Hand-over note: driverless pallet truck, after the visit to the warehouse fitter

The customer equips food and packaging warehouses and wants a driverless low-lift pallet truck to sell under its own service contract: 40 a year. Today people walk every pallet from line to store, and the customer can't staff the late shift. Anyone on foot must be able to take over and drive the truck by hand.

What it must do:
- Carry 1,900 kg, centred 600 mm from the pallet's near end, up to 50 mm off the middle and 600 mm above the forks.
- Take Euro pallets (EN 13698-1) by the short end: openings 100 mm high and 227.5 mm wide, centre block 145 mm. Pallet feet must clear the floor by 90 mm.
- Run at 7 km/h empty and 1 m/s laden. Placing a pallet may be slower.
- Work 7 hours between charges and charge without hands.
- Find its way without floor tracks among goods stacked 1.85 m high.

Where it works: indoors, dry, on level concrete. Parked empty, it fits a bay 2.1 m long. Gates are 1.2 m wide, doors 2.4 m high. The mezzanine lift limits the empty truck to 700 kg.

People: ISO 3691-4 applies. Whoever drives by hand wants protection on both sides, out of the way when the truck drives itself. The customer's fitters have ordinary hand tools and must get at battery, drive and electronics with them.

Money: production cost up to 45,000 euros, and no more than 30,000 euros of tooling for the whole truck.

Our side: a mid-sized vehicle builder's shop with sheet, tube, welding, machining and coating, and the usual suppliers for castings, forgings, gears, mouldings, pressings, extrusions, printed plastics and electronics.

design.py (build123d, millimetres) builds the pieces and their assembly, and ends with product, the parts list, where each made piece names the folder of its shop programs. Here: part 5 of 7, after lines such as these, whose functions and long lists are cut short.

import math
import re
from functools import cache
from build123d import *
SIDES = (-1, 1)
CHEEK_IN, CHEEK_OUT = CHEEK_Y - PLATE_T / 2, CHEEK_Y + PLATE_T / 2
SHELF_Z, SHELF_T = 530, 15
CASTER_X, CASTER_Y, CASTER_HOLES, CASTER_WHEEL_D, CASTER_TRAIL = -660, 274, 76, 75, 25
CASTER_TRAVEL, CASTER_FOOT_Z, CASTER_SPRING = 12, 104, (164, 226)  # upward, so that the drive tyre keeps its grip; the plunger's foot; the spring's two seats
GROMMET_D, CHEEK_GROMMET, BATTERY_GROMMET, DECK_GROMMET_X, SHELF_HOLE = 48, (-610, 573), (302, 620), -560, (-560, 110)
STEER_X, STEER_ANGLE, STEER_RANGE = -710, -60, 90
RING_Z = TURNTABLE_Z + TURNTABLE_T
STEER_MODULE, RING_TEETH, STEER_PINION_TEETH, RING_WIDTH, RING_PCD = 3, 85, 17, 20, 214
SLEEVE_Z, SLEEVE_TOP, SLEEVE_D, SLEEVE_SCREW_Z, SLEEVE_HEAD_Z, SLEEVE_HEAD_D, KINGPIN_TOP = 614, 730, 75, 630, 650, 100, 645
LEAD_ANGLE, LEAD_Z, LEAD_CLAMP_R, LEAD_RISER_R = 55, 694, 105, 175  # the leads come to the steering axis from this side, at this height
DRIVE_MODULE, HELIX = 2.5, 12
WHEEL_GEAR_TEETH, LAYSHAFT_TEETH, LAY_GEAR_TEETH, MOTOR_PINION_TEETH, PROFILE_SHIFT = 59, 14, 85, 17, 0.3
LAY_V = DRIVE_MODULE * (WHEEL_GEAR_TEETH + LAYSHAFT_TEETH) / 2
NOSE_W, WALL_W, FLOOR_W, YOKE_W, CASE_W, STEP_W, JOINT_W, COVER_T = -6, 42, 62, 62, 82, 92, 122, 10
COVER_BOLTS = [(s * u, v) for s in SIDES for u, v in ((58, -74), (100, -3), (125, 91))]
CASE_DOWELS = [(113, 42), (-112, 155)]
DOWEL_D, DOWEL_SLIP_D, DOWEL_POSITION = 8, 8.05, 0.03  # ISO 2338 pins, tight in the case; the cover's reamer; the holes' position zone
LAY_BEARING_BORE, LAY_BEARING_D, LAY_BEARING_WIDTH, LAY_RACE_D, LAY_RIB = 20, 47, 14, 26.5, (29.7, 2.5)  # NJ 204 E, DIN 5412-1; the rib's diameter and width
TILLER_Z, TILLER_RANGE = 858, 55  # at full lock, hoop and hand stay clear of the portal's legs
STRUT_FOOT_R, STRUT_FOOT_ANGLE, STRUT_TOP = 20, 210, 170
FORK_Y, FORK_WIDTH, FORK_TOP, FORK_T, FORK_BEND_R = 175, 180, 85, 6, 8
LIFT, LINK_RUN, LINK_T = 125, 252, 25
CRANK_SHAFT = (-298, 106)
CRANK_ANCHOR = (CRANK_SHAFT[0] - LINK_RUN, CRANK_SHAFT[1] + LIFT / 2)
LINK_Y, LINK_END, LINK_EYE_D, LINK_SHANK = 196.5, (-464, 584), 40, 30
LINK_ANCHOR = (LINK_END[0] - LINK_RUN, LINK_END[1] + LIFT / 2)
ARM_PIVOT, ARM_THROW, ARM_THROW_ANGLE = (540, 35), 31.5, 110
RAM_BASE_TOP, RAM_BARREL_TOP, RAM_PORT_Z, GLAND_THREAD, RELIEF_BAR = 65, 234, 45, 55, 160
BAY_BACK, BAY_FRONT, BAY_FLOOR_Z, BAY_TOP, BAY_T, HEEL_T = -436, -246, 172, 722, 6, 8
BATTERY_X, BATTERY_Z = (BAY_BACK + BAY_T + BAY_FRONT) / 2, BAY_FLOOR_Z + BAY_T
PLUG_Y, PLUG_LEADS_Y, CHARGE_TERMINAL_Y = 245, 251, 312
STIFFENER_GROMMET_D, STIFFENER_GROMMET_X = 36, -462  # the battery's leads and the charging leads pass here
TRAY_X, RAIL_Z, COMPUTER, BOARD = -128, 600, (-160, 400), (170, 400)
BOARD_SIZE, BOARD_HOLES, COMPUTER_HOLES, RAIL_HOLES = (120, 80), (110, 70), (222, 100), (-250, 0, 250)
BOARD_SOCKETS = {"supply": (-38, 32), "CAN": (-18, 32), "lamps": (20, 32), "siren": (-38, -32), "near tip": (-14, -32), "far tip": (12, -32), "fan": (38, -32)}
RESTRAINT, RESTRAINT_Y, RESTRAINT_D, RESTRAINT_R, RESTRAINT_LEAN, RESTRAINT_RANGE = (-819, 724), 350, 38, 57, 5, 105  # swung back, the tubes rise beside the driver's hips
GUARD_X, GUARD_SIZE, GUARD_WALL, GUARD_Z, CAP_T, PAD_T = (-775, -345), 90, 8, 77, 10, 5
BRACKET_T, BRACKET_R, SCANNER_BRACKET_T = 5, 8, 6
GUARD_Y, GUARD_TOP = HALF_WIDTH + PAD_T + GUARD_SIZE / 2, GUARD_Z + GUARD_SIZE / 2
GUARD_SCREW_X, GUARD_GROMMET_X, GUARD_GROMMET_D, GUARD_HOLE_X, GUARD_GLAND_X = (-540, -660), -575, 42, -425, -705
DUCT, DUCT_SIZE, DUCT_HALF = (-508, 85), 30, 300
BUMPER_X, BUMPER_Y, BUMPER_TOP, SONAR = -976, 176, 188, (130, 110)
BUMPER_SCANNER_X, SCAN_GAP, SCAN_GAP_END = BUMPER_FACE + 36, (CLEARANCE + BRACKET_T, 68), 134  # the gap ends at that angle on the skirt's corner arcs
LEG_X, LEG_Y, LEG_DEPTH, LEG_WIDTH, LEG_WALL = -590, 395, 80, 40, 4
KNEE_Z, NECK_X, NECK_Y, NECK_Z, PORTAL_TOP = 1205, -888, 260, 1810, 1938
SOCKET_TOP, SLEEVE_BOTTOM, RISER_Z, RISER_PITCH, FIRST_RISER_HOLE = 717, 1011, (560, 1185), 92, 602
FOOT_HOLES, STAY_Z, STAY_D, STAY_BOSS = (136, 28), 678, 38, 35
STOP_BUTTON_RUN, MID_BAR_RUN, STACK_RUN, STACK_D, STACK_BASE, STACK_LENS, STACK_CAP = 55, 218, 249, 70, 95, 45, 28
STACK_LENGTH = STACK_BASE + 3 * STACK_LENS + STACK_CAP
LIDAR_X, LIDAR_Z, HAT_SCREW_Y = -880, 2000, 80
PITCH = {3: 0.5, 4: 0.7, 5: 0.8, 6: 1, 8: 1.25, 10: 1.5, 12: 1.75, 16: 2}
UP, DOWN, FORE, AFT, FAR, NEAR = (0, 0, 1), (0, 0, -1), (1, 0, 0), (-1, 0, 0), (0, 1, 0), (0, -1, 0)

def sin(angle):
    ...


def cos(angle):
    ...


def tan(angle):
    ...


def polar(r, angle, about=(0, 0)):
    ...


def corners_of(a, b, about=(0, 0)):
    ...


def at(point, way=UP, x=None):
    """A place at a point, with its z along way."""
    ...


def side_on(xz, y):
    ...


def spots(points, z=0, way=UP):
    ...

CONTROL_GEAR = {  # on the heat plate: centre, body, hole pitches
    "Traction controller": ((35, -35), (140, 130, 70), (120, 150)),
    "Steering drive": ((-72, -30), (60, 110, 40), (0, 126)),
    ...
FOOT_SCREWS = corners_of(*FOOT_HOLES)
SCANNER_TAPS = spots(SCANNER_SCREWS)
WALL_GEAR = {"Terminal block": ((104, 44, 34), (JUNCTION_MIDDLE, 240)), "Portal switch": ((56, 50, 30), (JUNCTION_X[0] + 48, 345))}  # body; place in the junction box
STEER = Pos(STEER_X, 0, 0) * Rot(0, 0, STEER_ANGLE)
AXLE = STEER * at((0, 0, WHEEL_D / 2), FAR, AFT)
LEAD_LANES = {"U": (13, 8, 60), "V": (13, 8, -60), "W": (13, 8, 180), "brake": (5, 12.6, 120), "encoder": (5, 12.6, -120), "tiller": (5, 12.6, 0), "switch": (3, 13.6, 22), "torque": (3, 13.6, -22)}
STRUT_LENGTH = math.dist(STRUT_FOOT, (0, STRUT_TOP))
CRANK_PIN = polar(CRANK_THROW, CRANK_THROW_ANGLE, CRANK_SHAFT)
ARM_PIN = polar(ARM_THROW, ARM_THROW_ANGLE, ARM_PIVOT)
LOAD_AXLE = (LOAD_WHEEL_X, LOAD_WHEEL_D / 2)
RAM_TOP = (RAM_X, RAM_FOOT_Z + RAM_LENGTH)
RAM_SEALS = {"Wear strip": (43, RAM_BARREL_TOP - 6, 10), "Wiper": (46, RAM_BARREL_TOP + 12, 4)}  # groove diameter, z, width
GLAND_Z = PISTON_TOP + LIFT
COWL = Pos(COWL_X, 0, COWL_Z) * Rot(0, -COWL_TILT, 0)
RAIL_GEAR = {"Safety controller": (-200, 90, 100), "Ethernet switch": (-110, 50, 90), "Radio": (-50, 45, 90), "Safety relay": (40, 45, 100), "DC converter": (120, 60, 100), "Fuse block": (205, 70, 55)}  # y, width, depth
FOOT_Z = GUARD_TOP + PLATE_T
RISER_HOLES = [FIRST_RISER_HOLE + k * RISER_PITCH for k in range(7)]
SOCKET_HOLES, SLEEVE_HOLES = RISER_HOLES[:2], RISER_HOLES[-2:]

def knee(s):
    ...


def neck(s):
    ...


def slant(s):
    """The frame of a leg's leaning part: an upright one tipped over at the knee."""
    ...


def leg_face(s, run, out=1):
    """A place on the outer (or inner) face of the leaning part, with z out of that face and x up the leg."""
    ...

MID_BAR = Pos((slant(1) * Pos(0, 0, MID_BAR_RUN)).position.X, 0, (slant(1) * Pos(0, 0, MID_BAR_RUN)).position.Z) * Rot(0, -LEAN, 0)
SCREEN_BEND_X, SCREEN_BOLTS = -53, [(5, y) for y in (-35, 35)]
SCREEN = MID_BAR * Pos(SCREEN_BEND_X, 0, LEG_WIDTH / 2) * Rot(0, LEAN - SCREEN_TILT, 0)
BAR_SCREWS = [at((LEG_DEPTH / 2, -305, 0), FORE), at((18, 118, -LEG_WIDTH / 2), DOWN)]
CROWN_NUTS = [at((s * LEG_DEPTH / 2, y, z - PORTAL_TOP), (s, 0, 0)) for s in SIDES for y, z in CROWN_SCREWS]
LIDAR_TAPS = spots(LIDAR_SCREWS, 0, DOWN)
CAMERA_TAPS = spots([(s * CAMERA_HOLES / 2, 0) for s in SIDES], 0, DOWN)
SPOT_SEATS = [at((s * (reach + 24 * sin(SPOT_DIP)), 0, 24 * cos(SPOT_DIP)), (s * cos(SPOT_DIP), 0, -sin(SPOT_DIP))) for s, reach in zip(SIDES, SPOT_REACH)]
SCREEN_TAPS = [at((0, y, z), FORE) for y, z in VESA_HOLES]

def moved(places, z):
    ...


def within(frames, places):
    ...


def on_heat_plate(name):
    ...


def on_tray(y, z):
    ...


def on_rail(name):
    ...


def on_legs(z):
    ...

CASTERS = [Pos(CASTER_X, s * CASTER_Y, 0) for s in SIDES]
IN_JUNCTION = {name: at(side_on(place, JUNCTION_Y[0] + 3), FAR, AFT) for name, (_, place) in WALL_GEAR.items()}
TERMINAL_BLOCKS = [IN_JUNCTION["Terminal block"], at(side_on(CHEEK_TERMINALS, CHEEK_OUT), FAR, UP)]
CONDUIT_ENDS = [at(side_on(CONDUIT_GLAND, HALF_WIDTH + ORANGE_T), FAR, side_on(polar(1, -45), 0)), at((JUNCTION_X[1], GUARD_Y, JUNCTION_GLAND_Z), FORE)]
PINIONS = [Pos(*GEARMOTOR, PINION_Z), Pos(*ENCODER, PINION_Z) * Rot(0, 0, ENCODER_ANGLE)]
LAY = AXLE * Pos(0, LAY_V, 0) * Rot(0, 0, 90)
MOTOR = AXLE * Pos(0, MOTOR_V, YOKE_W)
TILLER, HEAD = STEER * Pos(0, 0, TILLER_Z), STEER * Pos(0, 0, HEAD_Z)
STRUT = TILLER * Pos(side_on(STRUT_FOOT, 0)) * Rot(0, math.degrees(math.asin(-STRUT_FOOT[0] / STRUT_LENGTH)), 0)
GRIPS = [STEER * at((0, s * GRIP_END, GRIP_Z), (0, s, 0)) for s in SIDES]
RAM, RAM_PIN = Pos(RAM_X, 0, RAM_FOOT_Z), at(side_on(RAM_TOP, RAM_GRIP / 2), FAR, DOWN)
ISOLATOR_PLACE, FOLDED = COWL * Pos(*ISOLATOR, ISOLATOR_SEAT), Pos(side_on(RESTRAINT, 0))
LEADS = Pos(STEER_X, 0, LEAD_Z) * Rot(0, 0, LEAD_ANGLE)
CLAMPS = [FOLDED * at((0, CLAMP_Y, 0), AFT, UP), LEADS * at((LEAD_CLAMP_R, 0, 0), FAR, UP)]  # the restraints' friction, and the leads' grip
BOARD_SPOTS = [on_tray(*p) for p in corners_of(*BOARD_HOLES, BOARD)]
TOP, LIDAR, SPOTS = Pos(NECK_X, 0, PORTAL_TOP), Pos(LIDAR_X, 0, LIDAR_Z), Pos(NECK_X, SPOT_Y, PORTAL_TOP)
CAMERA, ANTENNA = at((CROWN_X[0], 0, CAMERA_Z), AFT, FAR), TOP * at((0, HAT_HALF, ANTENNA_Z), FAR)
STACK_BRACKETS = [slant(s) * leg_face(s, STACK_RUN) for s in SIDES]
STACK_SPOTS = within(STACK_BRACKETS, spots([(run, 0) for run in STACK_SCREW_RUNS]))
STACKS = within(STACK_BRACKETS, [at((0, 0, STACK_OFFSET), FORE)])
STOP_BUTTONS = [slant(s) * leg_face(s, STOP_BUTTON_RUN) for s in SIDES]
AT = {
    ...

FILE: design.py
    "Computer": [on_tray(*COMPUTER)],
    "Computer screw": moved([on_tray(*p) for p in corners_of(*COMPUTER_HOLES, COMPUTER)], 3),
    "Board standoff": moved(BOARD_SPOTS, -3),
    "IO board": moved([on_tray(*BOARD)], 9),
    "Board screw": moved(BOARD_SPOTS, 10.6),
    # portal
    "Leg foot": on_legs(GUARD_TOP),
    "Foot screw": within(on_legs(FOOT_Z), spots(FOOT_SCREWS)),
    "Leg socket": on_legs(FOOT_Z),
    "Leg riser": within(on_legs(RISER_Z[0]), [Pos(1, 0, 0)]),
    "Large rivet nut": within(on_legs(0), [at((LEG_DEPTH / 2 - LEG_WALL, 0, z), FORE) for z in RISER_HOLES]) + within([MID_BAR], spots(SCREEN_BOLTS, LEG_WIDTH / 2)),
    "Riser screw": within(on_legs(0), [at((LEG_DEPTH / 2, 0, z), FORE) for z in SOCKET_HOLES + SLEEVE_HOLES]),
    "Leg stay": [at((LEG_X, s * (CHEEK_OUT + STAY_BOSS), STAY_Z), (0, s, 0), UP) for s in SIDES],
    "Crush tube": [at((LEG_X, s * (LEG_Y - LEG_WIDTH / 2), STAY_Z), (0, s, 0)) for s in SIDES],
    "Stay washer": [at((LEG_X, s * (LEG_Y + LEG_WIDTH / 2), STAY_Z), (0, s, 0)) for s in SIDES],
    "Stay screw": [at((LEG_X, s * (LEG_Y + LEG_WIDTH / 2 + 2), STAY_Z), (0, s, 0)) for s in SIDES],
    "Near leg sleeve": [Pos(knee(-1))],
    "Far leg sleeve": [Pos(knee(1))],
    "Near leg slant": [slant(-1)],
    "Far leg slant": [slant(1)],
    "Near leg neck": [Pos(neck(-1))],
    "Far leg neck": [Pos(neck(1))],
    "Leg cap": [Pos(NECK_X, s * NECK_Y, PORTAL_TOP - 3) for s in SIDES],
    "Cable tie": [Pos(knee(1)) * Pos(0, 0, -170), *moved([slant(1)], 120), *moved([slant(1)], 600)],
    "Cap grommet": [Pos(NECK_X, -NECK_Y, PORTAL_TOP - 3)],
    "Cap plug": [Pos(NECK_X, NECK_Y, PORTAL_TOP - 3)],
    "Mid bar": [MID_BAR],
    "Bar screw": within([MID_BAR], BAR_SCREWS),
    "Top bar": [TOP],
    "Lidar bracket": [TOP],
    "Lidar bracket screw": within([TOP], spots(corners_of(40, 2 * HAT_SCREW_Y), 3)),
    "Lidar": [LIDAR],
    "Lidar optics": [LIDAR],
    "Lidar screw": moved(within([LIDAR], LIDAR_TAPS), 3),
    "Antenna": [ANTENNA],
    "Crown": [TOP],
    "Crown washer": moved(within([TOP], CROWN_NUTS), 11),
    "Crown screw": moved(within([TOP], CROWN_NUTS), 12.6),
    "Camera": [CAMERA],
    "Camera screw": moved(within([CAMERA], CAMERA_TAPS), 3),
    "Spot bracket": [SPOTS],
    "Spot bracket screw": within([SPOTS], spots([(s * 20, 0) for s in SIDES], BRACKET_T)),
    "Spot lamp": within([SPOTS], SPOT_SEATS),
    "Spot lens": within([SPOTS], SPOT_SEATS),
    "Spot nut": within(within([SPOTS], SPOT_SEATS), [at((0, 0, -BRACKET_T), DOWN)]),
    "Stack bracket": STACK_BRACKETS,
    "Stack bracket screw": moved(STACK_SPOTS, 3),
    "Stack base": STACKS,
    "Green lamp": moved(STACKS, STACK_BASE),
    "Red lamp": moved(STACKS, STACK_BASE + STACK_LENS),
    "Blue lamp": moved(STACKS, STACK_BASE + 2 * STACK_LENS),
    "Stack cap": moved(STACKS, STACK_LENGTH - STACK_CAP),
    "Stack screw": within(STACKS, [at((0, 0, -3), DOWN), Pos(0, 0, STACK_LENGTH + 3)]),
    "Stop collar": STOP_BUTTONS,
    "Stop button": moved(STOP_BUTTONS, 1.5),
    "Stop button nut": moved(STOP_BUTTONS, -LEG_WALL - 6),
    "Hole plug": [slant(s) * leg_face(s, STOP_BUTTON_RUN, -1) * Pos(0, 0, -LEG_WALL) for s in SIDES],
    "Leg grommet": [slant(s) * leg_face(s, STACK_RUN - 36) * Pos(0, 0, -LEG_WALL) for s in SIDES],
    "Screen bracket": [SCREEN],
    "Screen bracket screw": within([MID_BAR], spots(SCREEN_BOLTS, LEG_WIDTH / 2 + BRACKET_T)),
    "Screen": [SCREEN],
    "Screen screw": moved(within([SCREEN], SCREEN_TAPS), BRACKET_T),
}

# The screws and lock nuts of steering, drive unit, linkage and portal go in with medium thread-locking compound
STANDARD = {
    "Caster screw": "ISO4762 M10x20", "Heat plate screw": "ISO4762 M6x20", "Control gear screw": "ISO4762 M6x16", "Pump screw": "ISO4762 M10x25",
    "Guard screw": "ISO7380 M8x20", "Scanner bracket screw": "ISO7380 M8x16", "Scanner spacer": "SPACER 5x10x20", "Scanner screw": "ISO4762 M5x35",
    "Housing screw": "ISO4762 M10x25", "Kingpin nut": "DIN981 M60", "Kingpin screw": "ISO4762 M10x25",
    "Ring gear screw": "ISO4762 M8x35", "Steering motor screw": "ISO4762 M6x20", "Steering key": "DIN6885 6x6x28", "Steering encoder screw": "ISO4762 M5x20",
    "Pinion set screw": "ISO4026 M6x8", "Sleeve screw": "ISO4762 M8x18", "Case dowel": "ISO2338 8x20", "Cover screw": "ISO4762 M8x25", "Yoke washer": "ISO7089 M12",
    "Yoke screw": "ISO4762 M12x70", "Oil plug": "ISO4017 M10x12", "Axle nut": "DIN981 M25", "Wheel screw": "ISO4762 M10x25", "Lay key": "DIN6885 8x7x22",
    "Lay shim": "DIN988 20x28x2", "Motor screw": "ISO4762 M8x25", "Motor key": "DIN6885 6x6x18", "Motor nut": "DIN981 M17", "Brake screw": "ISO4762 M6x50",
    "Motor encoder screw": "ISO4762 M4x10", "Hub screw": "ISO7380 M8x16", "Tiller bush": "ISO3547 16x18x12 flanged PTFE-lined bronze bush",
    "Tiller pivot": "ISO2338 16x70", "Tiller stop pin": "ISO8752 8x70 spring pin", "Strut top pin": "ISO8752 8x70 spring pin", "Strut foot pin": "ISO2338 8x55",
    "Strut spacer": "SPACER 8x12x15", "Dome screw": "ISO7380 M5x20", "Tiller washer": "ISO7089 M6", "Tiller screw": "ISO7380 M6x20", "Grip screw": "ISO7380 M6x30",
    "Crank bush": "ISO3547 45x50x26.5 flanged PTFE-lined bronze bush", "Shaft stop screw": "ISO4026 M8x30", "Link bush": "ISO3547 20x23x25 PTFE-lined bronze bush",
    "Link clip": "DIN6799 15 E-clip", "Lock pin": "ISO8752 4x12 spring pin", "Clevis bush": "ISO3547 30x34x25 PTFE-lined bronze bush", "Rod nut": "DIN439 M22",
    "Rod bush": "ISO3547 25x28x60 PTFE-lined bronze bush", "Rod spring pin": "ISO8752 5x40 spring pin",
    "Arm bush": "ISO3547 25x28x26.5 flanged PTFE-lined bronze bush", "Pivot spring pin": "ISO8752 5x40 spring pin", "Axle spring pin": "ISO8752 5x40 spring pin",
    "Load shim": "SPACER 25x32x2", "Plug screw": "ISO4762 M6x16", "Retainer screw": "ISO4762 M8x16", "Hood screw": "ISO7380 M6x16", "Cowl screw": "ISO7380 M6x16",
    "Lid screw": "ISO7380 M6x16", "Restraint stop pin": "ISO8752 8x35 spring pin", "Clamp screw": "ISO4762 M6x70", "Restraint pin": "ISO8752 14x40 spring pin",
    "Plate screw": "ISO7380 M6x10", "Tray screw": "ISO7380 M6x12", "Vent screw": "ISO7380 M6x12", "Box cover screw": "ISO4762 M6x12", "Clinch nut": "CLINCH M6",
    "Backrest screw": "ISO7380 M6x12", "Box floor screw": "ISO7380 M8x12", "Pallet scanner screw": "ISO4762 M5x12", "Tray nut": "CLINCH M5",
    "Rail screw": "ISO7380 M5x8", "Computer screw": "ISO7380 M5x10", "Board standoff": "STANDOFF M3x12", "Board screw": "ISO7045 M3x6", "Foot screw": "ISO4017 M8x20",
    "Riser screw": "ISO7380 M8x20", "Crush tube": "SPACER 10x14x40", "Stay screw": "ISO4762 M10x180", "Lidar bracket screw": "ISO7380 M6x16",
    "Lidar screw": "ISO4762 M5x12", "Crown washer": "ISO7089 M6", "Crown screw": "ISO7380 M6x25", "Camera screw": "ISO7380 M4x10",
    "Spot bracket screw": "ISO7380 M6x16", "Spot nut": "ISO4032 M8", "Stack bracket screw": "ISO7380 M6x16", "Stack screw": "ISO7380 M6x12",
    "Screen bracket screw": "ISO4017 M8x20", "Screen screw": "ISO7380 M4x12", "Ram bush": "ISO3547 25x28x25 PTFE-lined bronze bush",
    "Ram pin screw": "ISO4762 M5x16", "Contact screw": "ISO4762 M6x16", "Sensor screw": "ISO4762 M6x16", "Terminal screw": "ISO7380 M5x10",
    "Junction screw": "ISO7380 M6x10", "Hatch screw": "ISO7380 M6x16", "Fan screw": "ISO7380 M4x12", "Stay washer": "ISO7089 M10", "Bar screw": "ISO7380 M5x8",
    "Load spacer": "SPACER 25x32x68.8", "Play shim": "DIN988 25x35x0.5", "Brake key": "DIN6885 6x6x18", "Brake circlip": "DIN471 20 circlip", "Scanner cover screw": "ISO7380 M6x12",
}


# ---------------------------------------------------------------- words for the product
S235, S355, DC01, C45, CRMO, CASE_STEEL, POM = "mild steel S235", "structural steel S355", "steel DC01", "steel C45", "alloy steel 42CrMo4", "case-hardening steel 16MnCr5", "acetal (POM)"
BLACK, ORANGE, YELLOW_ORANGE, GREY_PAINT, STEEL, ZINC = "#1b1b1e paint", "#f2780c paint", "#f59a10 paint", "#55585c paint", "steel", "zinc steel"
DARK, GREY, WHITE, RED, YELLOW, TYRE = "#202023 plastic", "#8f9194 plastic", "#e8e4de plastic", "#d01828 plastic", "#f2c800 plastic", "#2a2826 plastic"
CASTER = "sprung stabiliser castor, wheel 75 x 35, travel 12, preload 400 N, 48 N/mm"
POWER_UNIT = f"hydraulic power unit 24 V 1.5 kW, gear pump 1.6 cm3, {RELIEF_BAR} bar, with check, relief and lowering valves"
GEARMOTOR_NAME = "brushless motor 24 V 300 W with planetary gearbox 40:1"
ENCODER_NAME = "two-channel multi-turn absolute safety encoder, 24 V 1 W"
TRACTION_MOTOR, BRAKE_NAME = "three-phase traction motor 24 V 4 kW", "spring-applied disc brake 23 Nm, 24 V 30 W"
GAS_SPRING, TUBE_CLAMP = "gas spring 8/19, stroke 40, 700 N", "tube clamp DIN 3015, group 5, 32 mm"
PRESS_ON = "press-on polyurethane tyre 230 x 75 on a steel band"
KINGPIN_BEARING, LOAD_BEARING = "tapered roller bearing 32012 X, 60 x 95 x 23", "sealed double-row ball bearing 3205-2RS, 25 x 52 x 20.6"
LAY_BEARING = "separable cylindrical roller bearing NJ 204 E, 20 x 47 x 14"
PALLET_LIDAR = "pallet detection lidar, PoE, 4 W"
SCANNER, NAV_LIDAR, STACK = "safety lidar 270 degrees, 24 V 4 W", "navigation lidar, PoE, 8 W", "three-colour LED light stack 70 mm, 24 V 3 W"


def made(material, finish, threads=None):
    return {"material": material, "finish": finish} | ({"threads": threads} if threads else {})


def bought(name, finish=None, grams=None, threads=None, material=None, flexible=None):
    words = {"bought": name, "finish": finish, "grams": grams, "threads": threads, "material": material, "flexible": flexible}
    return {word: value for word, value in words.items() if value}


def standard(name):
    designation = STANDARD[name]
    material = {"ISO3547": "phosphor bronze", "DIN6799": "spring steel", "DIN471": "spring steel", "ISO8752": "spring steel", "DIN988": C45, "DIN6885": C45, "SPACER": S235}.get(designation.split()[0])
    return bought(designation, material=material)


def grommet(d, wall):
    return bought(f"grommet {d} x {wall}", "black rubber", math.ceil(d * wall / 60), material="rubber EPDM")


def sensor_nut(d, pitch):
    return bought(f"lock nut M{d} x {pitch}", ZINC, d // 3, female(d, 4, [Pos(0, 0, 4)], pitch))


def rivet_nut(d):
    return bought(f"blind rivet nut M{d}, thin head", ZINC, d - 2, female(d, 2 * d - 4, [Pos(0, 0, -4)]), S235)


def with_folders(pieces):
    return {name: words if "bought" in words else {"folder": name.lower().replace(" ", "_"), **words} for name, words in pieces.items()}


def point(place, x=0, y=0, z=0):
    return [round(v, 4) for v in (place * Pos(x, y, z)).position]


def way_of(place, x=0, y=0, z=1):
    return [round(v, 6) for v in (place * Pos(x, y, z)).position - place.position]


def female(d, depth, places, pitch=None):
    return [{"male": False, "d": d, "pitch": pitch or PITCH[d], "from": point(p), "to": point(p, z=-depth)} for p in places]


def male(d, pitch, length, z=0):
    return [{"male": True, "d": d, "pitch": pitch, "from": [0, 0, z], "to": [0, 0, z - length]}]


def scanner_threads(stub):
    return female(5, 12, SCANNER_TAPS) + [{"male": True, "d": 12, "pitch": 1, "from": point(stub, z=10), "to": point(stub)}]


def doweled(side, seat):
    """Tolerances of the gearbox's half on that side of the joint: its dowel holes are placed from the joint and the layshaft's seat, which are cut in the same set-up."""
    return {"datums": [[COVER_BOLTS[0][0], COVER_BOLTS[0][1] + DOWEL_D, JOINT_W], [0, LAY_V, seat + side * LAY_BEARING_WIDTH / 2], [*CASE_DOWELS[0], JOINT_W + side * COVER_T / 2]],
            "features": [{"at": [u, v, JOINT_W + side * COVER_T / 2], "size": "H7", "position": DOWEL_POSITION} for u, v in CASE_DOWELS]}


def each(names):
    """Copies by name: "Fork" is all of them, "Fork-1" one, "Doubler-1..2" a run."""
    copies = []
    for name in names.split(", "):
        piece, first, last = re.fullmatch(r"(.+?)(?:-(\d+)(?:\.\.(\d+))?)?", name).groups()
        copies += [f"{piece}-{k}" for k in range(int(first or 1), int(last or first or len(AT[piece])) + 1)]
    return copies


def place_of(copy):
    piece, _, number = copy.rpartition("-")
    return AT[piece][int(number) - 1]


def join(how, names, *others):
    """Joins the copies named, in their order, to those of each of the others."""
    ours = each(names)
    return [[ours[k * len(ours) // count], theirs[k * len(theirs) // count], how] for theirs in map(each, others) for count in [max(len(ours), len(theirs))] for k in range(count)]


def put(names, way, travel=150):
    """One step for each piece named, all from one side."""
    return [{"put": [name] if name.startswith("@") else each(name), "from": list(way), "travel": travel} for name in names.split("; ")]


def fit(names, travel=None, axis=UP):
    """Steps for copies that go in along an axis of their own, such as screws: one for each direction."""
    steps = []
    for name in names.split("; "):
        ways = {}
        for copy in each(name):
            ways.setdefault(tuple(way_of(place_of(copy), *axis)), []).append(copy)
        screw = re.search(r" M\d+x(\d+)", STANDARD.get(name.split("-")[0], ""))
        steps += [{"put": copies, "from": list(way), "travel": travel or (int(screw[1]) + 2 if screw else 100)} for way, copies in ways.items()]
    return steps


def group(name, *steps):
    return [{"group": name, "steps": [step for run in steps for step in run]}]


def hinge(name, on, moves, where, axis, **words):
    return {"name": name, "type": "hinge", "on": on, "moves": moves, "at": list(where), "axis": list(axis), **words}


def loop(a, b, where, axis=FAR):
    return {"between": [a, b], "at": list(where), "axis": list(axis)}

STEER_SIDE, STEER_BACK, AXLE_OUT, AXLE_IN = way_of(STEER, 0, 1, 0), way_of(STEER, -1, 0, 0), way_of(AXLE), way_of(AXLE, z=-1)
STEER_FRONT = way_of(STEER, 1, 0, 0)
HANDS = (("near", 1, -1), ("far", 2, 1))  # name, number of its copies, side
BAY_SIDES = "Bay side, Far bay side"

BODIES = {
    "chassis": "Deck",
    "steering": "Kingpin, Kingpin bearing inner, Kingpin seal, Kingpin nut, Kingpin screw, Turntable, Yoke, Yoke gusset, Ring gear, Ring gear screw, "
                "Column sleeve, Stop lug, Kingpin liner, Torque sensor, Sensor screw, Column, Column flange, Sleeve screw, Gear case, Gear cover, Case dowel, Cover screw, Yoke washer, Yoke screw, Plug ring, Oil plug, "
                "Breather, Axle seal, Axle bearing outer, Lay bearing outer, Traction motor, Motor screw, Brake, Brake screw, Motor encoder, Motor encoder screw, "
                "Tiller hub, Hub grommet, Tiller ear, Hub screw, Tiller bush, Tiller sensor, Tiller sensor nut, Strut foot pin, Strut spacer, Tiller dome, Dome screw",
    "steering pinion": "Steering motor shaft, Steering key, Steering pinion, Pinion set screw-1",
    "encoder pinion": "Steering encoder shaft, Encoder pinion, Pinion set screw-2",
    "drive wheel": "Wheel axle, Axle bearing inner, Axle spacer, Wheel gear, Tab washer, Axle nut, Wheel hub, Drive tyre, Tyre band, Wheel screw",
    "layshaft": "Layshaft, Lay key, Lay gear, Lay shim, Lay bearing inner",
    "rotor": "Traction rotor, Motor pinion, Motor key, Motor nut, Brake hub, Brake disc, Brake key, Brake circlip",
    "tiller": "Tiller arm, Tiller lug, Tiller shield, Tiller pivot, Tiller stop pin, Strut top pin, Tiller hoop, Tiller head, Small rivet nut-1..4, Tiller washer, Tiller screw, "
              "Grip, Grip screw, Thumb wheel, Key switch, Horn pad, Belly button, Lift button",
    "strut rod": "Gas spring rod",
    "strut": "Gas spring",
    "restraints": "Restraint shaft, Restraint stop pin, Near restraint, Far restraint, Restraint pin, Restraint pad, Tube plug",
    "ram": "Ram barrel, Ram eye, Ram base, Ram gland, Wear strip, Wiper, Hose fitting, Port seal, Link bush-7",
    "piston": "Piston, Piston seal, Ram bush",
    "crank": "Bell crank, Torque tube, Crank bush, Link bush-1..2, Clevis bush",
    "forks": "Fork, Fork nose, Doubler, Pivot boss, Cable tube, Heel web, Web pad, Heel wall, Heel stop, Heel gusset, Fork tie, Bay wall, Bay floor, Bay side, Far bay side, Apron, Bay stiffener, Stiffener grommet, Ram rib, Link lug, Cover post-9..10, Fork tip sensor, Sensor nut-3..4, Fork grommet, Data plate, "
             "Crank shaft, Shaft stop screw, Link pin-5..6, Ram pin, Ram pin screw, Link clip-5..6, Lock pin-5..6, Arm pivot, Pivot spring pin, Charging contacts, Contact screw, "
             "Battery, Battery plug, Plug screw, Battery retainer, Retainer screw, Lid, Cover washer-9..10, Lid screw, Orange plate, Far orange plate, Plate screw, Tray screw, Vent screw, Box cover screw, "
             "Siren, Fan, Conduit elbow, Gland nut-1, Box cover, Clinch nut-1..14, Backrest spacer, Backrest, Backrest screw, Box floor, Box floor screw, Pallet scanner, Pallet scanner optics, Pallet scanner screw, "
             "Scanner plug-4, Floor grommet, Tray, Tray nut-1..7, Tray grommet, DIN rail, Rail screw, Computer, Computer screw, Board standoff, IO board, Board screw, " + ", ".join(RAIL_GEAR),
}
for hand, k, s in HANDS:
    pair = f"{2 * k - 1}..{2 * k}"
    BODIES |= {
        f"{hand} link": f"Upper link-{k}, Link bush-{k + 2}, Link bush-{k + 4}",
        f"{hand} rod": f"Push rod-{k}, Rod eye-{k}, Rod end-{k}, Rod nut-{k}, Clevis-{k}, Clevis pin-{k}, Rod spring pin-{k}, Rod bush-{k}",
        f"{hand} arm": f"Arm cheek-{pair}, Arm lug-{pair}, Arm bridge-{k}, Arm bush-{pair}, Rod pin-{k}, Rod spring pin-{k + 2}, Load axle-{k}, Axle spring pin-{k}, Load bearing inner-{pair}, Load shim-{pair}, Play shim-{pair}, Load spacer-{k}",
        f"{hand} load wheel": f"Load wheel-{k}, Load bearing outer-{pair}",
        f"{hand} plunger": f"Caster plunger-{k}",
        f"{hand} caster": f"Caster fork-{k}",
        f"{hand} caster wheel": f"Caster wheel-{k}",
    }

JOINS = [
    *join("weld", "Deck", "Skirt", "Bulkhead", "Near cheek", "Far cheek", "Crank lug"),
    *join("weld", "Bulkhead", "Skirt", "Near cheek", "Far cheek", "Steering shelf", "Crank lug", "Ram lug", "Cable duct"),
    *join("weld", "Steering shelf", "Near cheek", "Far cheek", "Link stand", "Restraint bracket", "Clamp stand", "Lead stand", "Steering stop"),
    *join("weld", "Near cheek, Far cheek", "Cover post-1..4", "Cover post-5..6", "Cover post-7..8", "Stay boss"), *join("weld", "Near cheek", "Isolator bracket"),
    *join("weld", "Bumper lug", "Skirt", "Bumper plate", "Bumper step", "Bumper sill"), *join("weld", "Skirt", "Bumper step", "Bumper sill"),
    *join("weld", "Bumper plate", "Bumper step"), *join("weld", "Scanner cover", "Scanner shelf"), *join("weld", "Near scanner bracket, Far scanner bracket", "Scanner shield"),
    *join("weld", "Near guard, Far guard", "Guard pad", "Guard cap", "Guard nose"), *join("weld", "Far guard", "Junction box"),
    *join("weld", "Yoke", "Turntable", "Yoke gusset"), *join("weld", "Turntable", "Yoke gusset"),
    *join("weld", "Column sleeve", "Stop lug"), *join("weld", "Column", "Column flange"),
    *join("weld", "Tiller hub", "Tiller ear"), *join("weld", "Tiller arm", "Tiller lug", "Tiller shield"),
    *join("weld", "Fork", "Fork nose", "Doubler", "Cable tube", "Heel web", "Heel wall", "Heel stop", "Heel gusset", "Fork tie", "Apron"), *join("weld", "Doubler", "Pivot boss"),
    *join("weld", "Heel wall", "Heel web", "Heel stop", "Heel gusset", "Fork tie", "Bay floor", BAY_SIDES), *join("weld", "Fork tie", "Heel gusset"),
    *join("weld", "Bay floor", "Heel web", BAY_SIDES), *join("weld", "Heel web", "Web pad"),
    *join("weld", "Bay wall", "Bay floor", BAY_SIDES, "Bay stiffener", "Ram rib", "Link lug"),
    *join("weld", "Bay stiffener", BAY_SIDES, "Ram rib", "Link lug", "Cover post-9..10"), *join("weld", BAY_SIDES, "Apron"),
    *join("weld", "Torque tube", "Bell crank"), *join("weld", "Push rod", "Rod eye", "Rod end"),
    *join("weld", "Arm lug", "Arm cheek", "Arm bridge"), *join("weld", "Arm bridge", "Arm cheek"),
    *join("weld", "Ram base", "Ram eye", "Ram barrel"),
    *join("weld", "Leg foot", "Leg socket"),
    *join("weld", "Near leg slant, Far leg slant", "Near leg sleeve, Far leg sleeve", "Near leg neck, Far leg neck", "Mid bar"),
    *join("weld", "Near leg neck, Far leg neck", "Leg cap", "Top bar"),
    *join("press", "Kingpin housing", "Kingpin bearing outer", "Dust cap"), *join("press", "Kingpin", "Kingpin bearing inner", "Kingpin liner"),
    *join("press", "Gear case", "Axle bearing outer", "Axle seal", "Lay bearing outer-1", "Case dowel"), *join("press", "Gear cover", "Lay bearing outer-2"),
    *join("press", "Wheel axle", "Axle bearing inner"), *join("press", "Layshaft", "Lay bearing inner", "Lay gear"), *join("press", "Wheel hub", "Tyre band"),
    *join("press", "Tiller ear", "Tiller bush", "Strut foot pin"), *join("press", "Tiller lug", "Tiller pivot", "Tiller stop pin"), *join("press", "Tiller arm", "Strut top pin"),
    *join("press", "Grip", "Thumb wheel"),  # only its hub is pressed on; the wheel rocks on that hub
    *join("snap", "Tiller head", "Key switch", "Horn pad", "Belly button", "Lift button"),
    *join("press", "Bell crank", "Crank bush", "Link bush-1..2", "Clevis bush"), *join("press", "Upper link", "Link bush-3..4", "Link bush-5..6"),
    *join("press", "Ram eye, Piston", "Link bush-7, Ram bush"), *join("press", "Rod eye", "Rod bush"), *join("press", "Arm lug", "Arm bush"),
    *join("press", "Arm pivot", "Pivot spring pin"), *join("press", "Load axle", "Axle spring pin"), *join("press", "Clevis pin, Rod pin", "Rod spring pin"),
    *join("press", "Load wheel", "Load bearing outer"),
    *join("press", "Restraint shaft", "Restraint stop pin", "Restraint pin"), *join("press", "Near restraint, Far restraint", "Restraint pin", "Tube plug"),
    *join("press", "Box cover", "Clinch nut-5..14"), *join("press", "Tray", "Clinch nut-1..4", "Tray nut-1..7", "Board standoff"), *join("press", "Junction box", "Clinch nut-15..18", "Tray nut-8..11"),
    *join("crimp", "Tiller arm", "Small rivet nut-1..4"), *join("crimp", "Near leg slant, Far leg slant", "Small rivet nut-5..8"), *join("crimp", "Top bar", "Small rivet nut-9..18"),
    *join("crimp", "Leg riser", "Large rivet nut-1..14"), *join("crimp", "Mid bar", "Large rivet nut-15..16"), *join("crimp", "Cowl", "Small rivet nut-19..22"),
    *join("press", "Lock pin", "Link pin", "Crank lug-1, Crank lug-4, Near cheek, Far cheek, Link lug-1, Link lug-4, Ram lug-2"),
    *join("snap", "Plate grommet", "Far cheek, Deck"), *join("snap", "Bulkhead grommet", "Bulkhead"), *join("snap", "Bay stiffener", "Stiffener grommet"), *join("snap", "Near leg slant, Far leg slant", "Hole plug", "Leg grommet"),
    *join("snap", "Leg cap", "Cap grommet, Cap plug"), *join("snap", "Skirt", "Skirt grommet"), *join("snap", "Near guard, Far guard", "Guard grommet"),
    *join("snap", "Near scanner bracket, Far scanner bracket", "Scanner grommet"),
    *join("snap", "Tray", "Tray grommet"), *join("snap", "Box floor", "Floor grommet"), *join("snap", "Fork", "Fork grommet"), *join("snap", "Far guard", "Junction grommet"), *join("snap", "Tiller hub", "Hub grommet"),
    *join("snap", "Link pin", "Link clip"), *join("snap", "Traction rotor", "Brake circlip"), *join("tie", "Far leg sleeve, Far leg slant, Far leg slant", "Cable tie"),
    *join("clamp", "DIN rail", *RAIL_GEAR), *join("clamp", "Clamp half-4", "Lead insert"),
    *join("glue", "Near restraint, Far restraint", "Restraint pad"), *join("glue", "Bay side", "Data plate"), *join("glue", "Kingpin", "Kingpin seal"),
    *join("rests", "Battery", "Bay floor"),
]

JOINTS = [
    hinge("steering", "chassis", "steering", point(STEER, z=RING_Z), UP, range=[-STEER_RANGE - STEER_ANGLE, STEER_RANGE - STEER_ANGLE]),
    hinge("steering pinion", "chassis", "steering pinion", point(PINIONS[0]), UP),
    hinge("encoder pinion", "chassis", "encoder pinion", point(PINIONS[1]), UP),
    hinge("traction", "steering", "drive wheel", point(AXLE), AXLE_OUT),
    hinge("layshaft", "steering", "layshaft", point(LAY, z=STEP_W), AXLE_OUT),
    hinge("rotor", "steering", "rotor", point(MOTOR), AXLE_OUT),
    hinge("tiller", "steering", "tiller", point(TILLER), AXLE_IN, range=[0, TILLER_RANGE], holds_by="hand"),  # let go, the gas spring lifts it with 10 Nm against 7 of weight
    hinge("strut foot", "steering", "strut rod", point(STRUT), AXLE_OUT),
    {"name": "strut", "type": "slide", "on": "strut rod", "moves": "strut", "at": point(STRUT, z=STRUT_LENGTH / 2), "axis": way_of(STRUT)},
    hinge("restraints", "chassis", "restraints", point(FOLDED), FAR, range=[0, RESTRAINT_RANGE], holds_by=["Clamp half-2", "Restraint shaft-1"]),  # set to 40 Nm, against 13 of weight
    hinge("ram foot", "chassis", "ram", point(RAM), FAR),
    {"name": "lift", "type": "slide", "on": "ram", "moves": "piston", "at": point(RAM, z=GLAND_Z), "axis": list(UP), "range": [0, LIFT]},
    hinge("crank", "chassis", "crank", side_on(CRANK_ANCHOR, 0), FAR),
    hinge("forks", "crank", "forks", side_on(CRANK_SHAFT, 0), FAR),
]
LOOPS = [loop("piston", "forks", side_on(RAM_TOP, 0)), loop("strut", "tiller", point(TILLER, z=STRUT_TOP), AXLE_OUT)]
for hand, k, s in HANDS:
    JOINTS += [
        hinge(f"{hand} link", "chassis", f"{hand} link", side_on(LINK_ANCHOR, s * LINK_Y), FAR),
        hinge(f"{hand} rod", "crank", f"{hand} rod", side_on(CRANK_PIN, s * FORK_Y), FAR),
        hinge(f"{hand} arm", "forks", f"{hand} arm", side_on(ARM_PIVOT, s * FORK_Y), FAR),
        hinge(f"{hand} load wheel", f"{hand} arm", f"{hand} load wheel", side_on(LOAD_AXLE, s * FORK_Y), FAR),
        {"name": f"{hand} suspension", "type": "slide", "on": "chassis", "moves": f"{hand} plunger", "at": point(CASTERS[k - 1], z=130), "axis": list(UP), "range": [0, CASTER_TRAVEL]},
        hinge(f"{hand} caster", f"{hand} plunger", f"{hand} caster", point(CASTERS[k - 1], z=130), UP),
        hinge(f"{hand} caster wheel", f"{hand} caster", f"{hand} caster wheel", point(place_of(f"Caster wheel-{k}")), FAR),
    ]
    LOOPS += [loop(f"{hand} link", "forks", side_on(LINK_END, s * LINK_Y)), loop(f"{hand} rod", f"{hand} arm", side_on(ARM_PIN, s * FORK_Y))]

STEER_RATIO = RING_TEETH / STEER_PINION_TEETH
COUPLES = [
    {"follows": "steering pinion", "drive": "steering", "ratio": -STEER_RATIO, "between": ["Steering pinion-1", "Ring gear-1"]},
    {"follows": "encoder pinion", "drive": "steering", "ratio": -STEER_RATIO, "between": ["Encoder pinion-1", "Ring gear-1"]},
    {"follows": "layshaft", "drive": "traction", "ratio": -WHEEL_GEAR_TEETH / LAYSHAFT_TEETH, "between": ["Layshaft-1", "Wheel gear-1"]},
    {"follows": "rotor", "drive": "layshaft", "ratio": -LAY_GEAR_TEETH / MOTOR_PINION_TEETH, "between": ["Motor pinion-1", "Lay gear-1"]},
]

PINION_LEAD = -math.pi * DRIVE_MODULE * MOTOR_PINION_TEETH / sin(HELIX)


def sides(names):
    """Steps for a near and a far copy that each come from their own side."""
    return [step for name in names.split("; ") for copy, way in zip(each(name), (NEAR, FAR)) for step in put(copy, way)]


ORDER = [
    # chassis
    *put("Deck; Near cheek; Far cheek", UP), *put("Bulkhead; Ram lug", FORE), *put("Crank lug; Cable duct", DOWN), *put("Skirt; Bumper lug; Bumper plate", AFT), *put("Bumper sill", DOWN),
    *put("Bumper step; Steering shelf; Link stand; Restraint bracket; Clamp stand; Lead stand; Steering stop; Isolator bracket", UP), *fit("Cover post-1..8; Stay boss"),
    *fit("Skirt grommet", 12), *fit("Ultrasonic sensor"), *fit("Plate grommet; Bulkhead grommet", 30),
    {"put": each("Ultrasonic nut"), "path": [[21, 0, 0], [0, 0, sum(SCAN_GAP) / 2 - SONAR[1]], [-80, 0, 0]]},
    *group("junction box", put("Junction box", UP), fit("Clinch nut-15..18; Tray nut-8..11", 12)),
    *[step for hand, k, s in HANDS for step in group(f"{hand} guard", put(f"{hand.title()} guard; Guard pad-{k}", UP), put(f"Guard cap-{k}", AFT), put(f"Guard nose-{k}", FORE)) + put(f"@{hand} guard", (0, s, 0))],
    *put("@junction box; Junction grommet", UP, 300), *fit("Guard screw"), *fit("Guard grommet", 24),
    *[step for hand, k, _ in HANDS for step in group(f"{hand} bracket", put(f"Scanner shield-{k}; {hand.title()} scanner bracket", UP)) + put(f"@{hand} bracket", FORE)],
    *fit("Scanner bracket screw"), *fit("Scanner grommet", 20), *put("Scanner spacer-1..6", FORE),
    *[step for k in (1, 2) for step in group(f"scanner {k}", put(f"Scanner-{k}, Scanner optics-{k}", UP), fit(f"Scanner plug-{k}")) + put(f"@scanner {k}", FORE)],
    *group("bumper scanner", put("Scanner cover; Scanner shelf", FORE), put("Scanner spacer-7..9; Bumper scanner, Scanner optics-3", DOWN), fit("Scanner screw-7..9; Scanner plug-3")),
    *put("@bumper scanner", AFT), *fit("Scanner cover screw"),
    *fit("Scanner screw-1..6; Cable gland; Conduit gland"), *fit("Gland nut-2", 12), *put("Terminal block-1; Portal switch", UP, 200), *put("Terminal block-2", FAR), *fit("Terminal screw", 80),
    *put("Junction cover", FAR), *fit("Junction screw"),
    *put("Power unit", NEAR), *fit("Pump screw"),
    *put("Heat plate", FAR), *fit("Heat plate screw"), *put("; ".join(CONTROL_GEAR), FAR), *fit("Control gear screw"),
    # steering
    *group("housing", put("Kingpin housing", UP), put("Kingpin bearing outer-1, Kingpin bearing inner-1", DOWN)),
    *put("@housing", DOWN), *fit("Housing screw"),
    *group("steering motor", put("Steering motor, Steering motor shaft", UP), put("Steering key", FORE), put("Steering pinion", DOWN), fit("Pinion set screw-1", 30)),
    *group("steering encoder", put("Steering encoder, Steering encoder shaft", UP), put("Encoder pinion", DOWN), fit("Pinion set screw-2", 30)),
    *put("@steering motor; @steering encoder", UP, 260), *fit("Steering motor screw; Steering encoder screw", 260), *fit("Lift sensor; Sensor nut-1..2"),
    # drive unit: each ring of the layshaft's bearings is pressed home on the bench; shaft and cover then slide into place
    *group("layshaft", put("Layshaft", UP), fit("Lay key", 6, FORE), put("Lay gear; Lay shim; Lay bearing inner-2", AXLE_OUT), put("Lay bearing inner-1", AXLE_IN)),
    *group("gear cover", put("Gear cover", UP), put("Lay bearing outer-2", AXLE_IN)),
    *group("gearbox", put("Gear case", UP), put("Axle bearing outer-1, Axle bearing inner-1; Axle seal; Wheel axle", AXLE_IN),
           put("Axle spacer; Axle bearing outer-2, Axle bearing inner-2; Lay bearing outer-1; Case dowel", AXLE_OUT),
           put("Wheel gear; Tab washer; Axle nut; @layshaft", AXLE_OUT)),
    *group("wheel", put("Wheel hub", UP), put("Drive tyre, Tyre band", AXLE_IN)),

    *group("drive unit", put("Turntable", UP), put("Yoke; Yoke gusset", DOWN), put("Kingpin; Kingpin seal; Ring gear", UP), fit("Kingpin screw; Ring gear screw"),
           put("Traction motor, Traction rotor", AXLE_IN), fit("Motor screw"), fit("Brake key", 8, FORE), put("Brake, Brake hub, Brake disc; Brake circlip", AXLE_IN), fit("Brake screw"),
           put("Motor encoder", AXLE_IN), fit("Motor encoder screw"),
           put("@gearbox", AXLE_OUT), [{"put": ["Motor pinion-1"], "from": AXLE_OUT, "travel": 30, "lead": PINION_LEAD, "at": point(MOTOR)}],
           put("Motor key; Motor nut; @gear cover", AXLE_OUT), fit("Cover screw; Yoke washer; Yoke screw; Plug ring; Oil plug; Breather"), put("@wheel", AXLE_IN), fit("Wheel screw")),
    *put("@drive unit", DOWN), *put("Kingpin bearing outer-2, Kingpin bearing inner-2; Kingpin nut; Dust cap; Kingpin liner", UP),
    *group("sleeve", put("Column sleeve", UP), put("Stop lug", STEER_BACK)), *put("@sleeve", UP), *fit("Sleeve screw", 40),
    *put("Torque sensor", UP), *fit("Sensor screw-1..6", 40), *group("column", put("Column flange; Column", UP)), *put("@column", UP), *fit("Sensor screw-7..12"),
    *put("Clamp half-3; Lead insert; Clamp half-4; Clamp cover-2", way_of(CLAMPS[1]), 40), *fit("Clamp screw-3..4"),
    *put("Caster mount, Caster spring, Caster plunger, Caster fork, Caster wheel", DOWN), *fit("Caster screw"),
    # ram and upper links
    *group("gland", put("Ram gland", UP), [{"put": each(name), "in_place": "opened"} for name in RAM_SEALS]),
    *group("piston", put("Piston", UP), [{"put": ["Piston seal-1"], "in_place": "opened"}]),
    *group("fitting", put("Hose fitting", UP), [{"put": ["Port seal-1"], "in_place": "opened"}]),
    *group("ram", put("Ram base; Ram barrel", UP), put("Ram eye", DOWN), put("Link bush-7", FAR), put("@piston; @gland", UP, 200), put("Ram bush", FAR), put("@fitting", NEAR)),
    *put("@ram", FORE), *fit("Link pin-7; Lock pin-7"), *fit("Link clip-7", 20, AFT),
    *[step for hand, k, s in HANDS for step in group(f"{hand} link", put(f"Upper link-{k}", UP), put(f"Link bush-{k + 2}, Link bush-{k + 4}", FAR))],
    # fork frame
    *group("crank", put("Torque tube", UP), sides("Bell crank; Crank bush; Link bush-1..2; Clevis bush")),
    *[step for hand, k, s in HANDS for a, b in [(2 * k - 1, 2 * k)] for step in
      group(f"{hand} load wheel", put(f"Load wheel-{k}", UP), put(f"Load bearing outer-{a}, Load bearing inner-{a}", NEAR), put(f"Load spacer-{k}; Load bearing outer-{b}, Load bearing inner-{b}", FAR), sides(f"Load shim-{a}..{b}; Play shim-{a}..{b}"))
      + group(f"{hand} arm", put(f"Arm bridge-{k}; Arm lug-{a}..{b}", AFT), sides(f"Arm cheek-{a}..{b}; Arm bush-{a}..{b}"), put(f"@{hand} load wheel", FORE),
              fit(f"Load axle-{k}"), put(f"Axle spring pin-{k}", DOWN))
      + group(f"{hand} rod", put(f"Push rod-{k}", UP), put(f"Rod eye-{k}; Rod bush-{k}", FAR), fit(f"Rod end-{k}; Rod nut-{k}; Clevis-{k}", axis=DOWN))
      + group(f"{hand} linkage", put(f"@{hand} arm", UP), put(f"@{hand} rod", AFT), fit(f"Rod pin-{k}; Rod spring pin-{k + 2}"))],
    *[step for hand, k, s in HANDS for step in group(f"{hand} web", put(f"Heel web-{k}", UP), put(f"Web pad-{k}", (0, -s, 0)))],
    *group("forks", put("Heel wall; Bay floor", UP), put("Fork; Doubler; Cable tube; Pivot boss", DOWN), put("@near web; @far web; Bay wall; Bay stiffener; Ram rib; Link lug", AFT), sides(f"Apron; {BAY_SIDES}"),
           put("Fork nose; Heel stop; Fork tie; Heel gusset", FORE), fit("Cover post-9..10; Fork tip sensor"), fit("Sensor nut-3..4", 25), put("Fork grommet; Stiffener grommet", UP), put("Data plate", NEAR),
           put("@crank", DOWN), put("Crank shaft", NEAR), fit("Shaft stop screw"),
           put("@near linkage; @far linkage", DOWN), fit("Arm pivot"), put("Pivot spring pin", DOWN), put("Clevis pin-1", FAR, 60), put("Clevis pin-2", NEAR, 60), fit("Rod spring pin-1..2", 50),
           put("@near link; @far link", AFT), fit("Link pin-5..6", 70), fit("Lock pin-5..6", 20), fit("Link clip-5..6", 20, AFT)),
    *put("@forks", FORE), *fit("Link pin-1..2; Link pin-3..4; Lock pin-1..2; Lock pin-3..4"), *fit("Link clip-1..4", 20, AFT), *fit("Ram pin", 420), *fit("Ram pin screw"),
    *put("Battery; Battery plug; Battery retainer", UP), *put("Charging contacts", FAR), *fit("Plug screw; Retainer screw; Contact screw"),
    # electronics box
    *group("pallet scanner", put("Box floor; Floor grommet", UP), put("Pallet scanner, Pallet scanner optics", DOWN), fit("Pallet scanner screw"), fit("Scanner plug-4", 12)), *put("@pallet scanner", FORE), *fit("Box floor screw"),
    *group("tray", put("Tray", UP), fit("Clinch nut-1..4", 12), put("Tray nut-1..7; Board standoff", AFT), put("Tray grommet; DIN rail; Computer; IO board", FORE), fit("Rail screw; Computer screw; Board screw"), put("; ".join(RAIL_GEAR), FORE)),
    *sides("Orange plate, Far orange plate"), *fit("Plate screw"), *put("Siren; Fan; @tray", FORE), *fit("Vent screw; Tray screw; Conduit elbow; Gland nut-1"),
    *group("box cover", put("Box cover", UP), fit("Clinch nut-5..14", 12), put("Backrest spacer; Backrest", FORE), fit("Backrest screw")), *put("@box cover", FORE), *fit("Box cover screw"),
    # covers, restraints and tiller
    *put("Clamp half-1", AFT), *group("restraint shaft", put("Restraint shaft; Restraint stop pin", UP)), *put("@restraint shaft", FAR, 700), *put("Clamp half-2; Clamp cover-1", AFT), *fit("Clamp screw-1..2"),
    *fit("Isolator, Isolator knob"), {"put": ["Isolator nut-1"], "path": [[round(-28 * v, 1) for v in way_of(COWL)], [0, 50, 0], [0, 0, 150]]},
    *put("Hood", AFT), *fit("Cover washer-1..4; Hood screw"), *sides("Near restraint, Far restraint; Restraint pad"), *put("Restraint pin", UP), *fit("Tube plug", 16),
    *group("tiller", put("Tiller hub; Tiller ear; Hub grommet", UP), fit("Tiller bush", axis=DOWN), fit("Tiller sensor"), fit("Tiller sensor nut", 10), put("Gas spring, Gas spring rod", UP), put("Strut spacer", STEER_BACK), put("Strut foot pin", STEER_SIDE),
           group("tiller arm", put("Tiller arm", UP), put("Tiller lug", DOWN), put("Tiller shield", STEER_FRONT), fit("Small rivet nut-1..4", 14)), put("@tiller arm", UP), put("Tiller pivot; Tiller stop pin; Strut top pin", STEER_SIDE)),
    *put("@tiller", UP), *fit("Hub screw"), *put("Tiller dome", way_of(STEER, cos(6), 0, sin(6))), *fit("Dome screw", 60),
    *group("tiller head", put("Tiller head", UP), fit("Key switch; Horn pad; Belly button; Lift button"),
           [step for k in (1, 2) for step in group(f"grip {k}", put(f"Grip-{k}", UP), fit(f"Thumb wheel-{k}", axis=DOWN)) + put(f"@grip {k}", way_of(GRIPS[k - 1]))]),
    *put("Tiller hoop; @tiller head", UP), *fit("Tiller washer; Tiller screw; Grip screw"),
    *group("cowl", put("Cowl", UP), fit("Small rivet nut-19..22", 14)),
    {"put": ["@cowl"], "path": [[round(130 * v, 1) for v in way_of(COWL)], [-450, 0, 0]]},
    *group("hatch", put("Cowl hatch", UP), fit("Drive fan", axis=DOWN), fit("Fan screw")),
    {"put": ["@hatch"], "path": [[0, 0, 120], [200, 0, 0]]}, *put("Lid", UP), *fit("Cover washer-5..10; Cowl screw; Hatch screw; Lid screw"),
    # portal
    *fit("Leg stay", 200), *[step for hand, k, s in HANDS for step in group(f"{hand} leg", put(f"Leg foot-{k}; Leg socket-{k}", UP)) + put(f"@{hand} leg", (0, s, 0))],
    *[step for hand, k, s in HANDS for step in group(f"{hand} riser", put(f"Leg riser-{k}", UP), fit(f"Large rivet nut-{7 * k - 6}..{7 * k}", 18)) + put(f"@{hand} riser", UP, 200)],
    *fit("Foot screw; Riser screw-1..2; Riser screw-5..6; Crush tube; Stay washer; Stay screw"),
    *group("portal", put("Mid bar", UP), sides("Near leg slant, Far leg slant"), put("Near leg sleeve; Far leg sleeve", DOWN), put("Near leg neck; Far leg neck; Top bar; Leg cap", UP),
           fit("Small rivet nut-5..18; Large rivet nut-15..16; Cap grommet; Cap plug", 18)),
    *put("@portal", UP), *fit("Riser screw-3..4; Riser screw-7..8; Bar screw"), {"put": each("Cable tie"), "in_place": "tied"},
    *group("lidar", put("Lidar bracket; Lidar, Lidar optics", UP), fit("Lidar screw; Antenna"), fit("Sensor nut-5", 15)), *put("@lidar", UP), *fit("Lidar bracket screw"),
    *group("crown", put("Crown", UP), put("Camera", AFT), fit("Camera screw")), *put("@crown", UP), *fit("Crown washer; Crown screw"),
    *put("Spot bracket", UP), *fit("Spot bracket screw; Spot lamp, Spot lens; Spot nut"),
    *fit("Stack bracket; Stack bracket screw"), *fit("Stack base, Green lamp, Red lamp, Blue lamp, Stack cap", axis=FORE), *fit("Stack screw"),
    *fit("Stop collar; Stop button"), *fit("Stop button nut", axis=DOWN), *fit("Hole plug; Leg grommet"),
    *put("Screen bracket", way_of(MID_BAR)), *fit("Screen bracket screw"), *put("Screen", way_of(SCREEN, -1, 0, 0)), *fit("Screen screw"),
]


# ---------------------------------------------------------------- cables
def cable(d, finish, *route):
    """A cable by the corners of its way, bent at 3.3 diameters; a body's name holds for the corners after it."""
    corners, bodies = [], []
    for item in route:
        if isinstance(item, str):
            body = item
        else:
            corners.append(Vector(*item))
            bodies.append(body)
    ways = [(b - a).normalized() for a, b in zip(corners, corners[1:])]
    through = [(bodies[0], corners[0], ways[0])]
    for body, corner, before, after in zip(bodies[1:], corners[1:], ways, ways[1:]):
        cut = 3.3 * d * tan(before.get_angle(after) / 2)
        through += [(body, corner - before * cut, before), (body, corner + after * cut, after)] if cut > 1 else [(body, corner, after)]
    through.append((bodies[-1], corners[-1], ways[-1]))
    return {"d": d, "finish": finish, "through": [[body, [round(v, 1) for v in where], [round(v, 3) for v in way]] for body, where, way in through]}


def terminal(name, k, rise=0, out=1):
    """The tip of a stud on the heat plate's gear, counted from the rear."""
    count, deep = 5 if name == "Traction controller" else 2, CONTROL_GEAR[name][1][2]
    return point(on_heat_plate(name), (k - (count - 1) / 2) * 24, rise, -deep - 10 - out)


def down_to(name, k, rise):
    """The last corners of a lead that comes down the far bay to a stud."""
    return terminal(name, k, rise, 10), terminal(name, k, 35, 10), terminal(name, k)


def rail_lead(name, end, reach, across=0):
    """The terminal strip on top of a rail module (end = 1) or under it (end = -1), and a corner clear of it."""
    deep = RAIL_GEAR[name][2] - 32
    return [point(on_rail(name), across, end * y, deep) for y in (55, 55 + reach)]


def board_lead(socket, out=34):
    """A socket of the IO board, and a corner clear of it."""
    return [point(AT["IO board"][0], *BOARD_SOCKETS[socket], z) for z in (10, out)]


def steered(x, y, z):
    return point(STEER, x, y, z)


def through_cheek(x, z):
    return [(CHEEK_GROMMET[0] + x, y, CHEEK_GROMMET[1] + z) for y in (262, 140 + x)]


def strip(k):
    """The k-th way of the terminal block on the far cheek, and a corner clear of it."""
    return [point(TERMINAL_BLOCKS[1], 46 - 8 * k, y, 14 + 6 * (k % 3)) for y in (22, 44)]


def from_strip(k, x, z):
    """From that way over the heat plate and in through the cheek's grommet."""
    end, corner = strip(k)
    return [end, corner, *[(*over, 610 + 4 * k) for over in (corner[:2], (-660, 262), (CHEEK_GROMMET[0] + x, 262))], *through_cheek(x, z)]


def in_cheek(lead):
    """A lead's place (x, z) in the cheek's grommet."""
    _, r, angle = LEAD_LANES[lead]
    return polar(r, LEAD_ANGLE + angle)


def into_column(lead, way):
    """On from the cheek's grommet, up, through the clamp and into the sleeve's mouth, where the lead turns up (way = 1) or down (way = -1)."""
    up, side = polar(*LEAD_LANES[lead][1:])
    return [point(LEADS, LEAD_RISER_R + up, side, z) for z in (CHEEK_GROMMET[1] + in_cheek(lead)[1] - LEAD_Z, up)] + [point(LEADS, up * (-1 if way < 0 else 0.2), side, up)]


def down_kingpin(lead, z):
    """On down the kingpin to the height z; the steering only twists the lead there."""
    _, r, angle = LEAD_LANES[lead]
    *corners, turn = into_column(lead, -1)
    return [*corners, turn, (*turn[:2], SLEEVE_SCREW_Z), "steering", *[steered(*polar(r, LEAD_ANGLE + 180 - angle), level) for level in (SHELF_Z, z)]]


def from_strip_to(k, lead):
    """From the k-th way of the terminal block into the bundle."""
    return from_strip(k, *in_cheek(lead))[:-1]


def in_conduit(end, k, depth):
    """The k-th cable's place in a gland of the conduit."""
    return point(CONDUIT_ENDS[end], *polar(9.4 * bool(k), 360 * k / 7), -depth)


def from_box(k):
    return in_conduit(0, k, 0), in_conduit(0, k, 50 + 8 * k)


def lane(k):
    """The k-th branch's place in the bundle through the guard: across, and up."""
    return polar(8.7 * bool(k), 60 * k) if k < 7 else polar(14.8, 360 * (k - 7) / 14)


def into_guard(k):
    u, v = lane(k)
    return [(GUARD_HOLE_X - v, GUARD_Y + u, z) for z in (GUARD_TOP + 26, GUARD_Z + v)]


def from_terminals(k):
    u, v = lane(k)
    return [*[point(TERMINAL_BLOCKS[0], 2.8 * v, -y, 17 + 0.6 * u) for y in (22, 42)], *into_guard(k)]


def from_switch(k, port):
    x = WALL_GEAR["Portal switch"][1][0] - 12 * port
    return [*[point(IN_JUNCTION["Portal switch"], 12 * port, -y, 15) for y in (25, 42)], (x, GUARD_Y + 18, 272), (x, GUARD_Y + 18, 200), *into_guard(k)]


def into_skirt(k, y=326):
    """From the far guard through its grommet."""
    u, v = lane(k)
    return [(GUARD_GROMMET_X - u, side, GUARD_Z + v) for side in (GUARD_Y + u, y)]


def to_far_bay(k):
    """From the junction box through guard and skirt, and up through the deck."""
    u, v = lane(k)
    return [*from_terminals(k), *into_skirt(k, CASTER_Y + 10 + v), (DECK_GROMMET_X - u, CASTER_Y + v, 200), (DECK_GROMMET_X - u, CASTER_Y + v, 304)]


def across(k, place):
    """From the far guard through the duct, in one of its nine places."""
    a, b = [7.6 * (n - 1) for n in divmod(place, 3)]
    return [*into_skirt(k), *[(DUCT[0] + a, s * 326, DUCT[1] + b) for s in (1, -1)]]


def to_near_guard(k, place, y=-374):
    a, b = [7.6 * (n - 1) for n in divmod(place, 3)]
    return [*across(k, place), *[(GUARD_GROMMET_X + a, side, GUARD_Z + b) for side in (-326, y)]]


def up_leg(s, x, y, z=GUARD_Z):
    """From the guard up inside a leg to its knee."""
    foot = LEG_X + math.copysign(16, x) + 0.7 * (x - math.copysign(17, x))
    return [(foot, s * LEG_Y + y, z), (foot, s * LEG_Y + y, FOOT_Z + 20), (LEG_X + x, s * LEG_Y + y, RISER_Z[0] - 50), point(Pos(knee(s)), x, y)]


def over_portal(x, y):
    """On from the near knee and out through the leg's cap."""
    return [point(slant(-1), x, y, 120), point(Pos(neck(-1)), 0.7 * (x + 18), y), (NECK_X + 0.7 * (x + 18), y - NECK_Y, PORTAL_TOP + 45)]


def into_crown(x, z):
    return [(NECK_X - 25 + x, y, PORTAL_TOP + rise + z) for y, rise in ((-165, 45), (-135, 32), (-82, 32))]


def into_plug(k, reach):
    """A corner behind the k-th scanner's plug, and the plug's end."""
    return [point(AT["Scanner plug"][k], z=45 + z) for z in (reach, 0)]


def from_plug(s, z):
    """A lead from the battery's plug, down through the stiffener's grommet to the height z."""
    return [(x, PLUG_LEADS_Y + 6.5 * s, level) for x, level in ((PLUG_BACK, PLUG_Z), (DROP_X, PLUG_Z), (DROP_X, z))]


def round_skirt(s, z):
    return [(-590, s * 330, z), (-740, s * 330, z), (-860, s * 190, z)]


LEAD, RED_LEAD, ORANGE_LEAD, GREEN_LEAD, GREY_LEAD = "black rubber", "#c01820 plastic", "#e86a10 plastic", "#20a050 plastic", "#77797c plastic"
PLUG_BACK, PLUG_Z, DROP_X = BATTERY_X - 55, BAY_TOP + 20, STIFFENER_GROMMET_X - 7
ISOLATOR_STUDS = [point(ISOLATOR_PLACE, 0, y, -35) for y in (7, -7)]
CONTROLLER_SIDE = [point(on_heat_plate("Traction controller"), x, 65, -25) for x in (-50, 34)]
CONTROLLER_FOOT = [point(on_heat_plate("Traction controller"), x, -65, z) for x, z in ((46.4, -51.5), (-48, -22))]
DRIVE_SIDE, DRIVE_FOOT = [point(on_heat_plate("Steering drive"), *place) for place in ((-30, 24, -10), (0, -55, -22))]
COMPUTER_TOP = [point(on_tray(*COMPUTER), x, 75, 28) for x in (-60, -20, 20, 60, 80)]
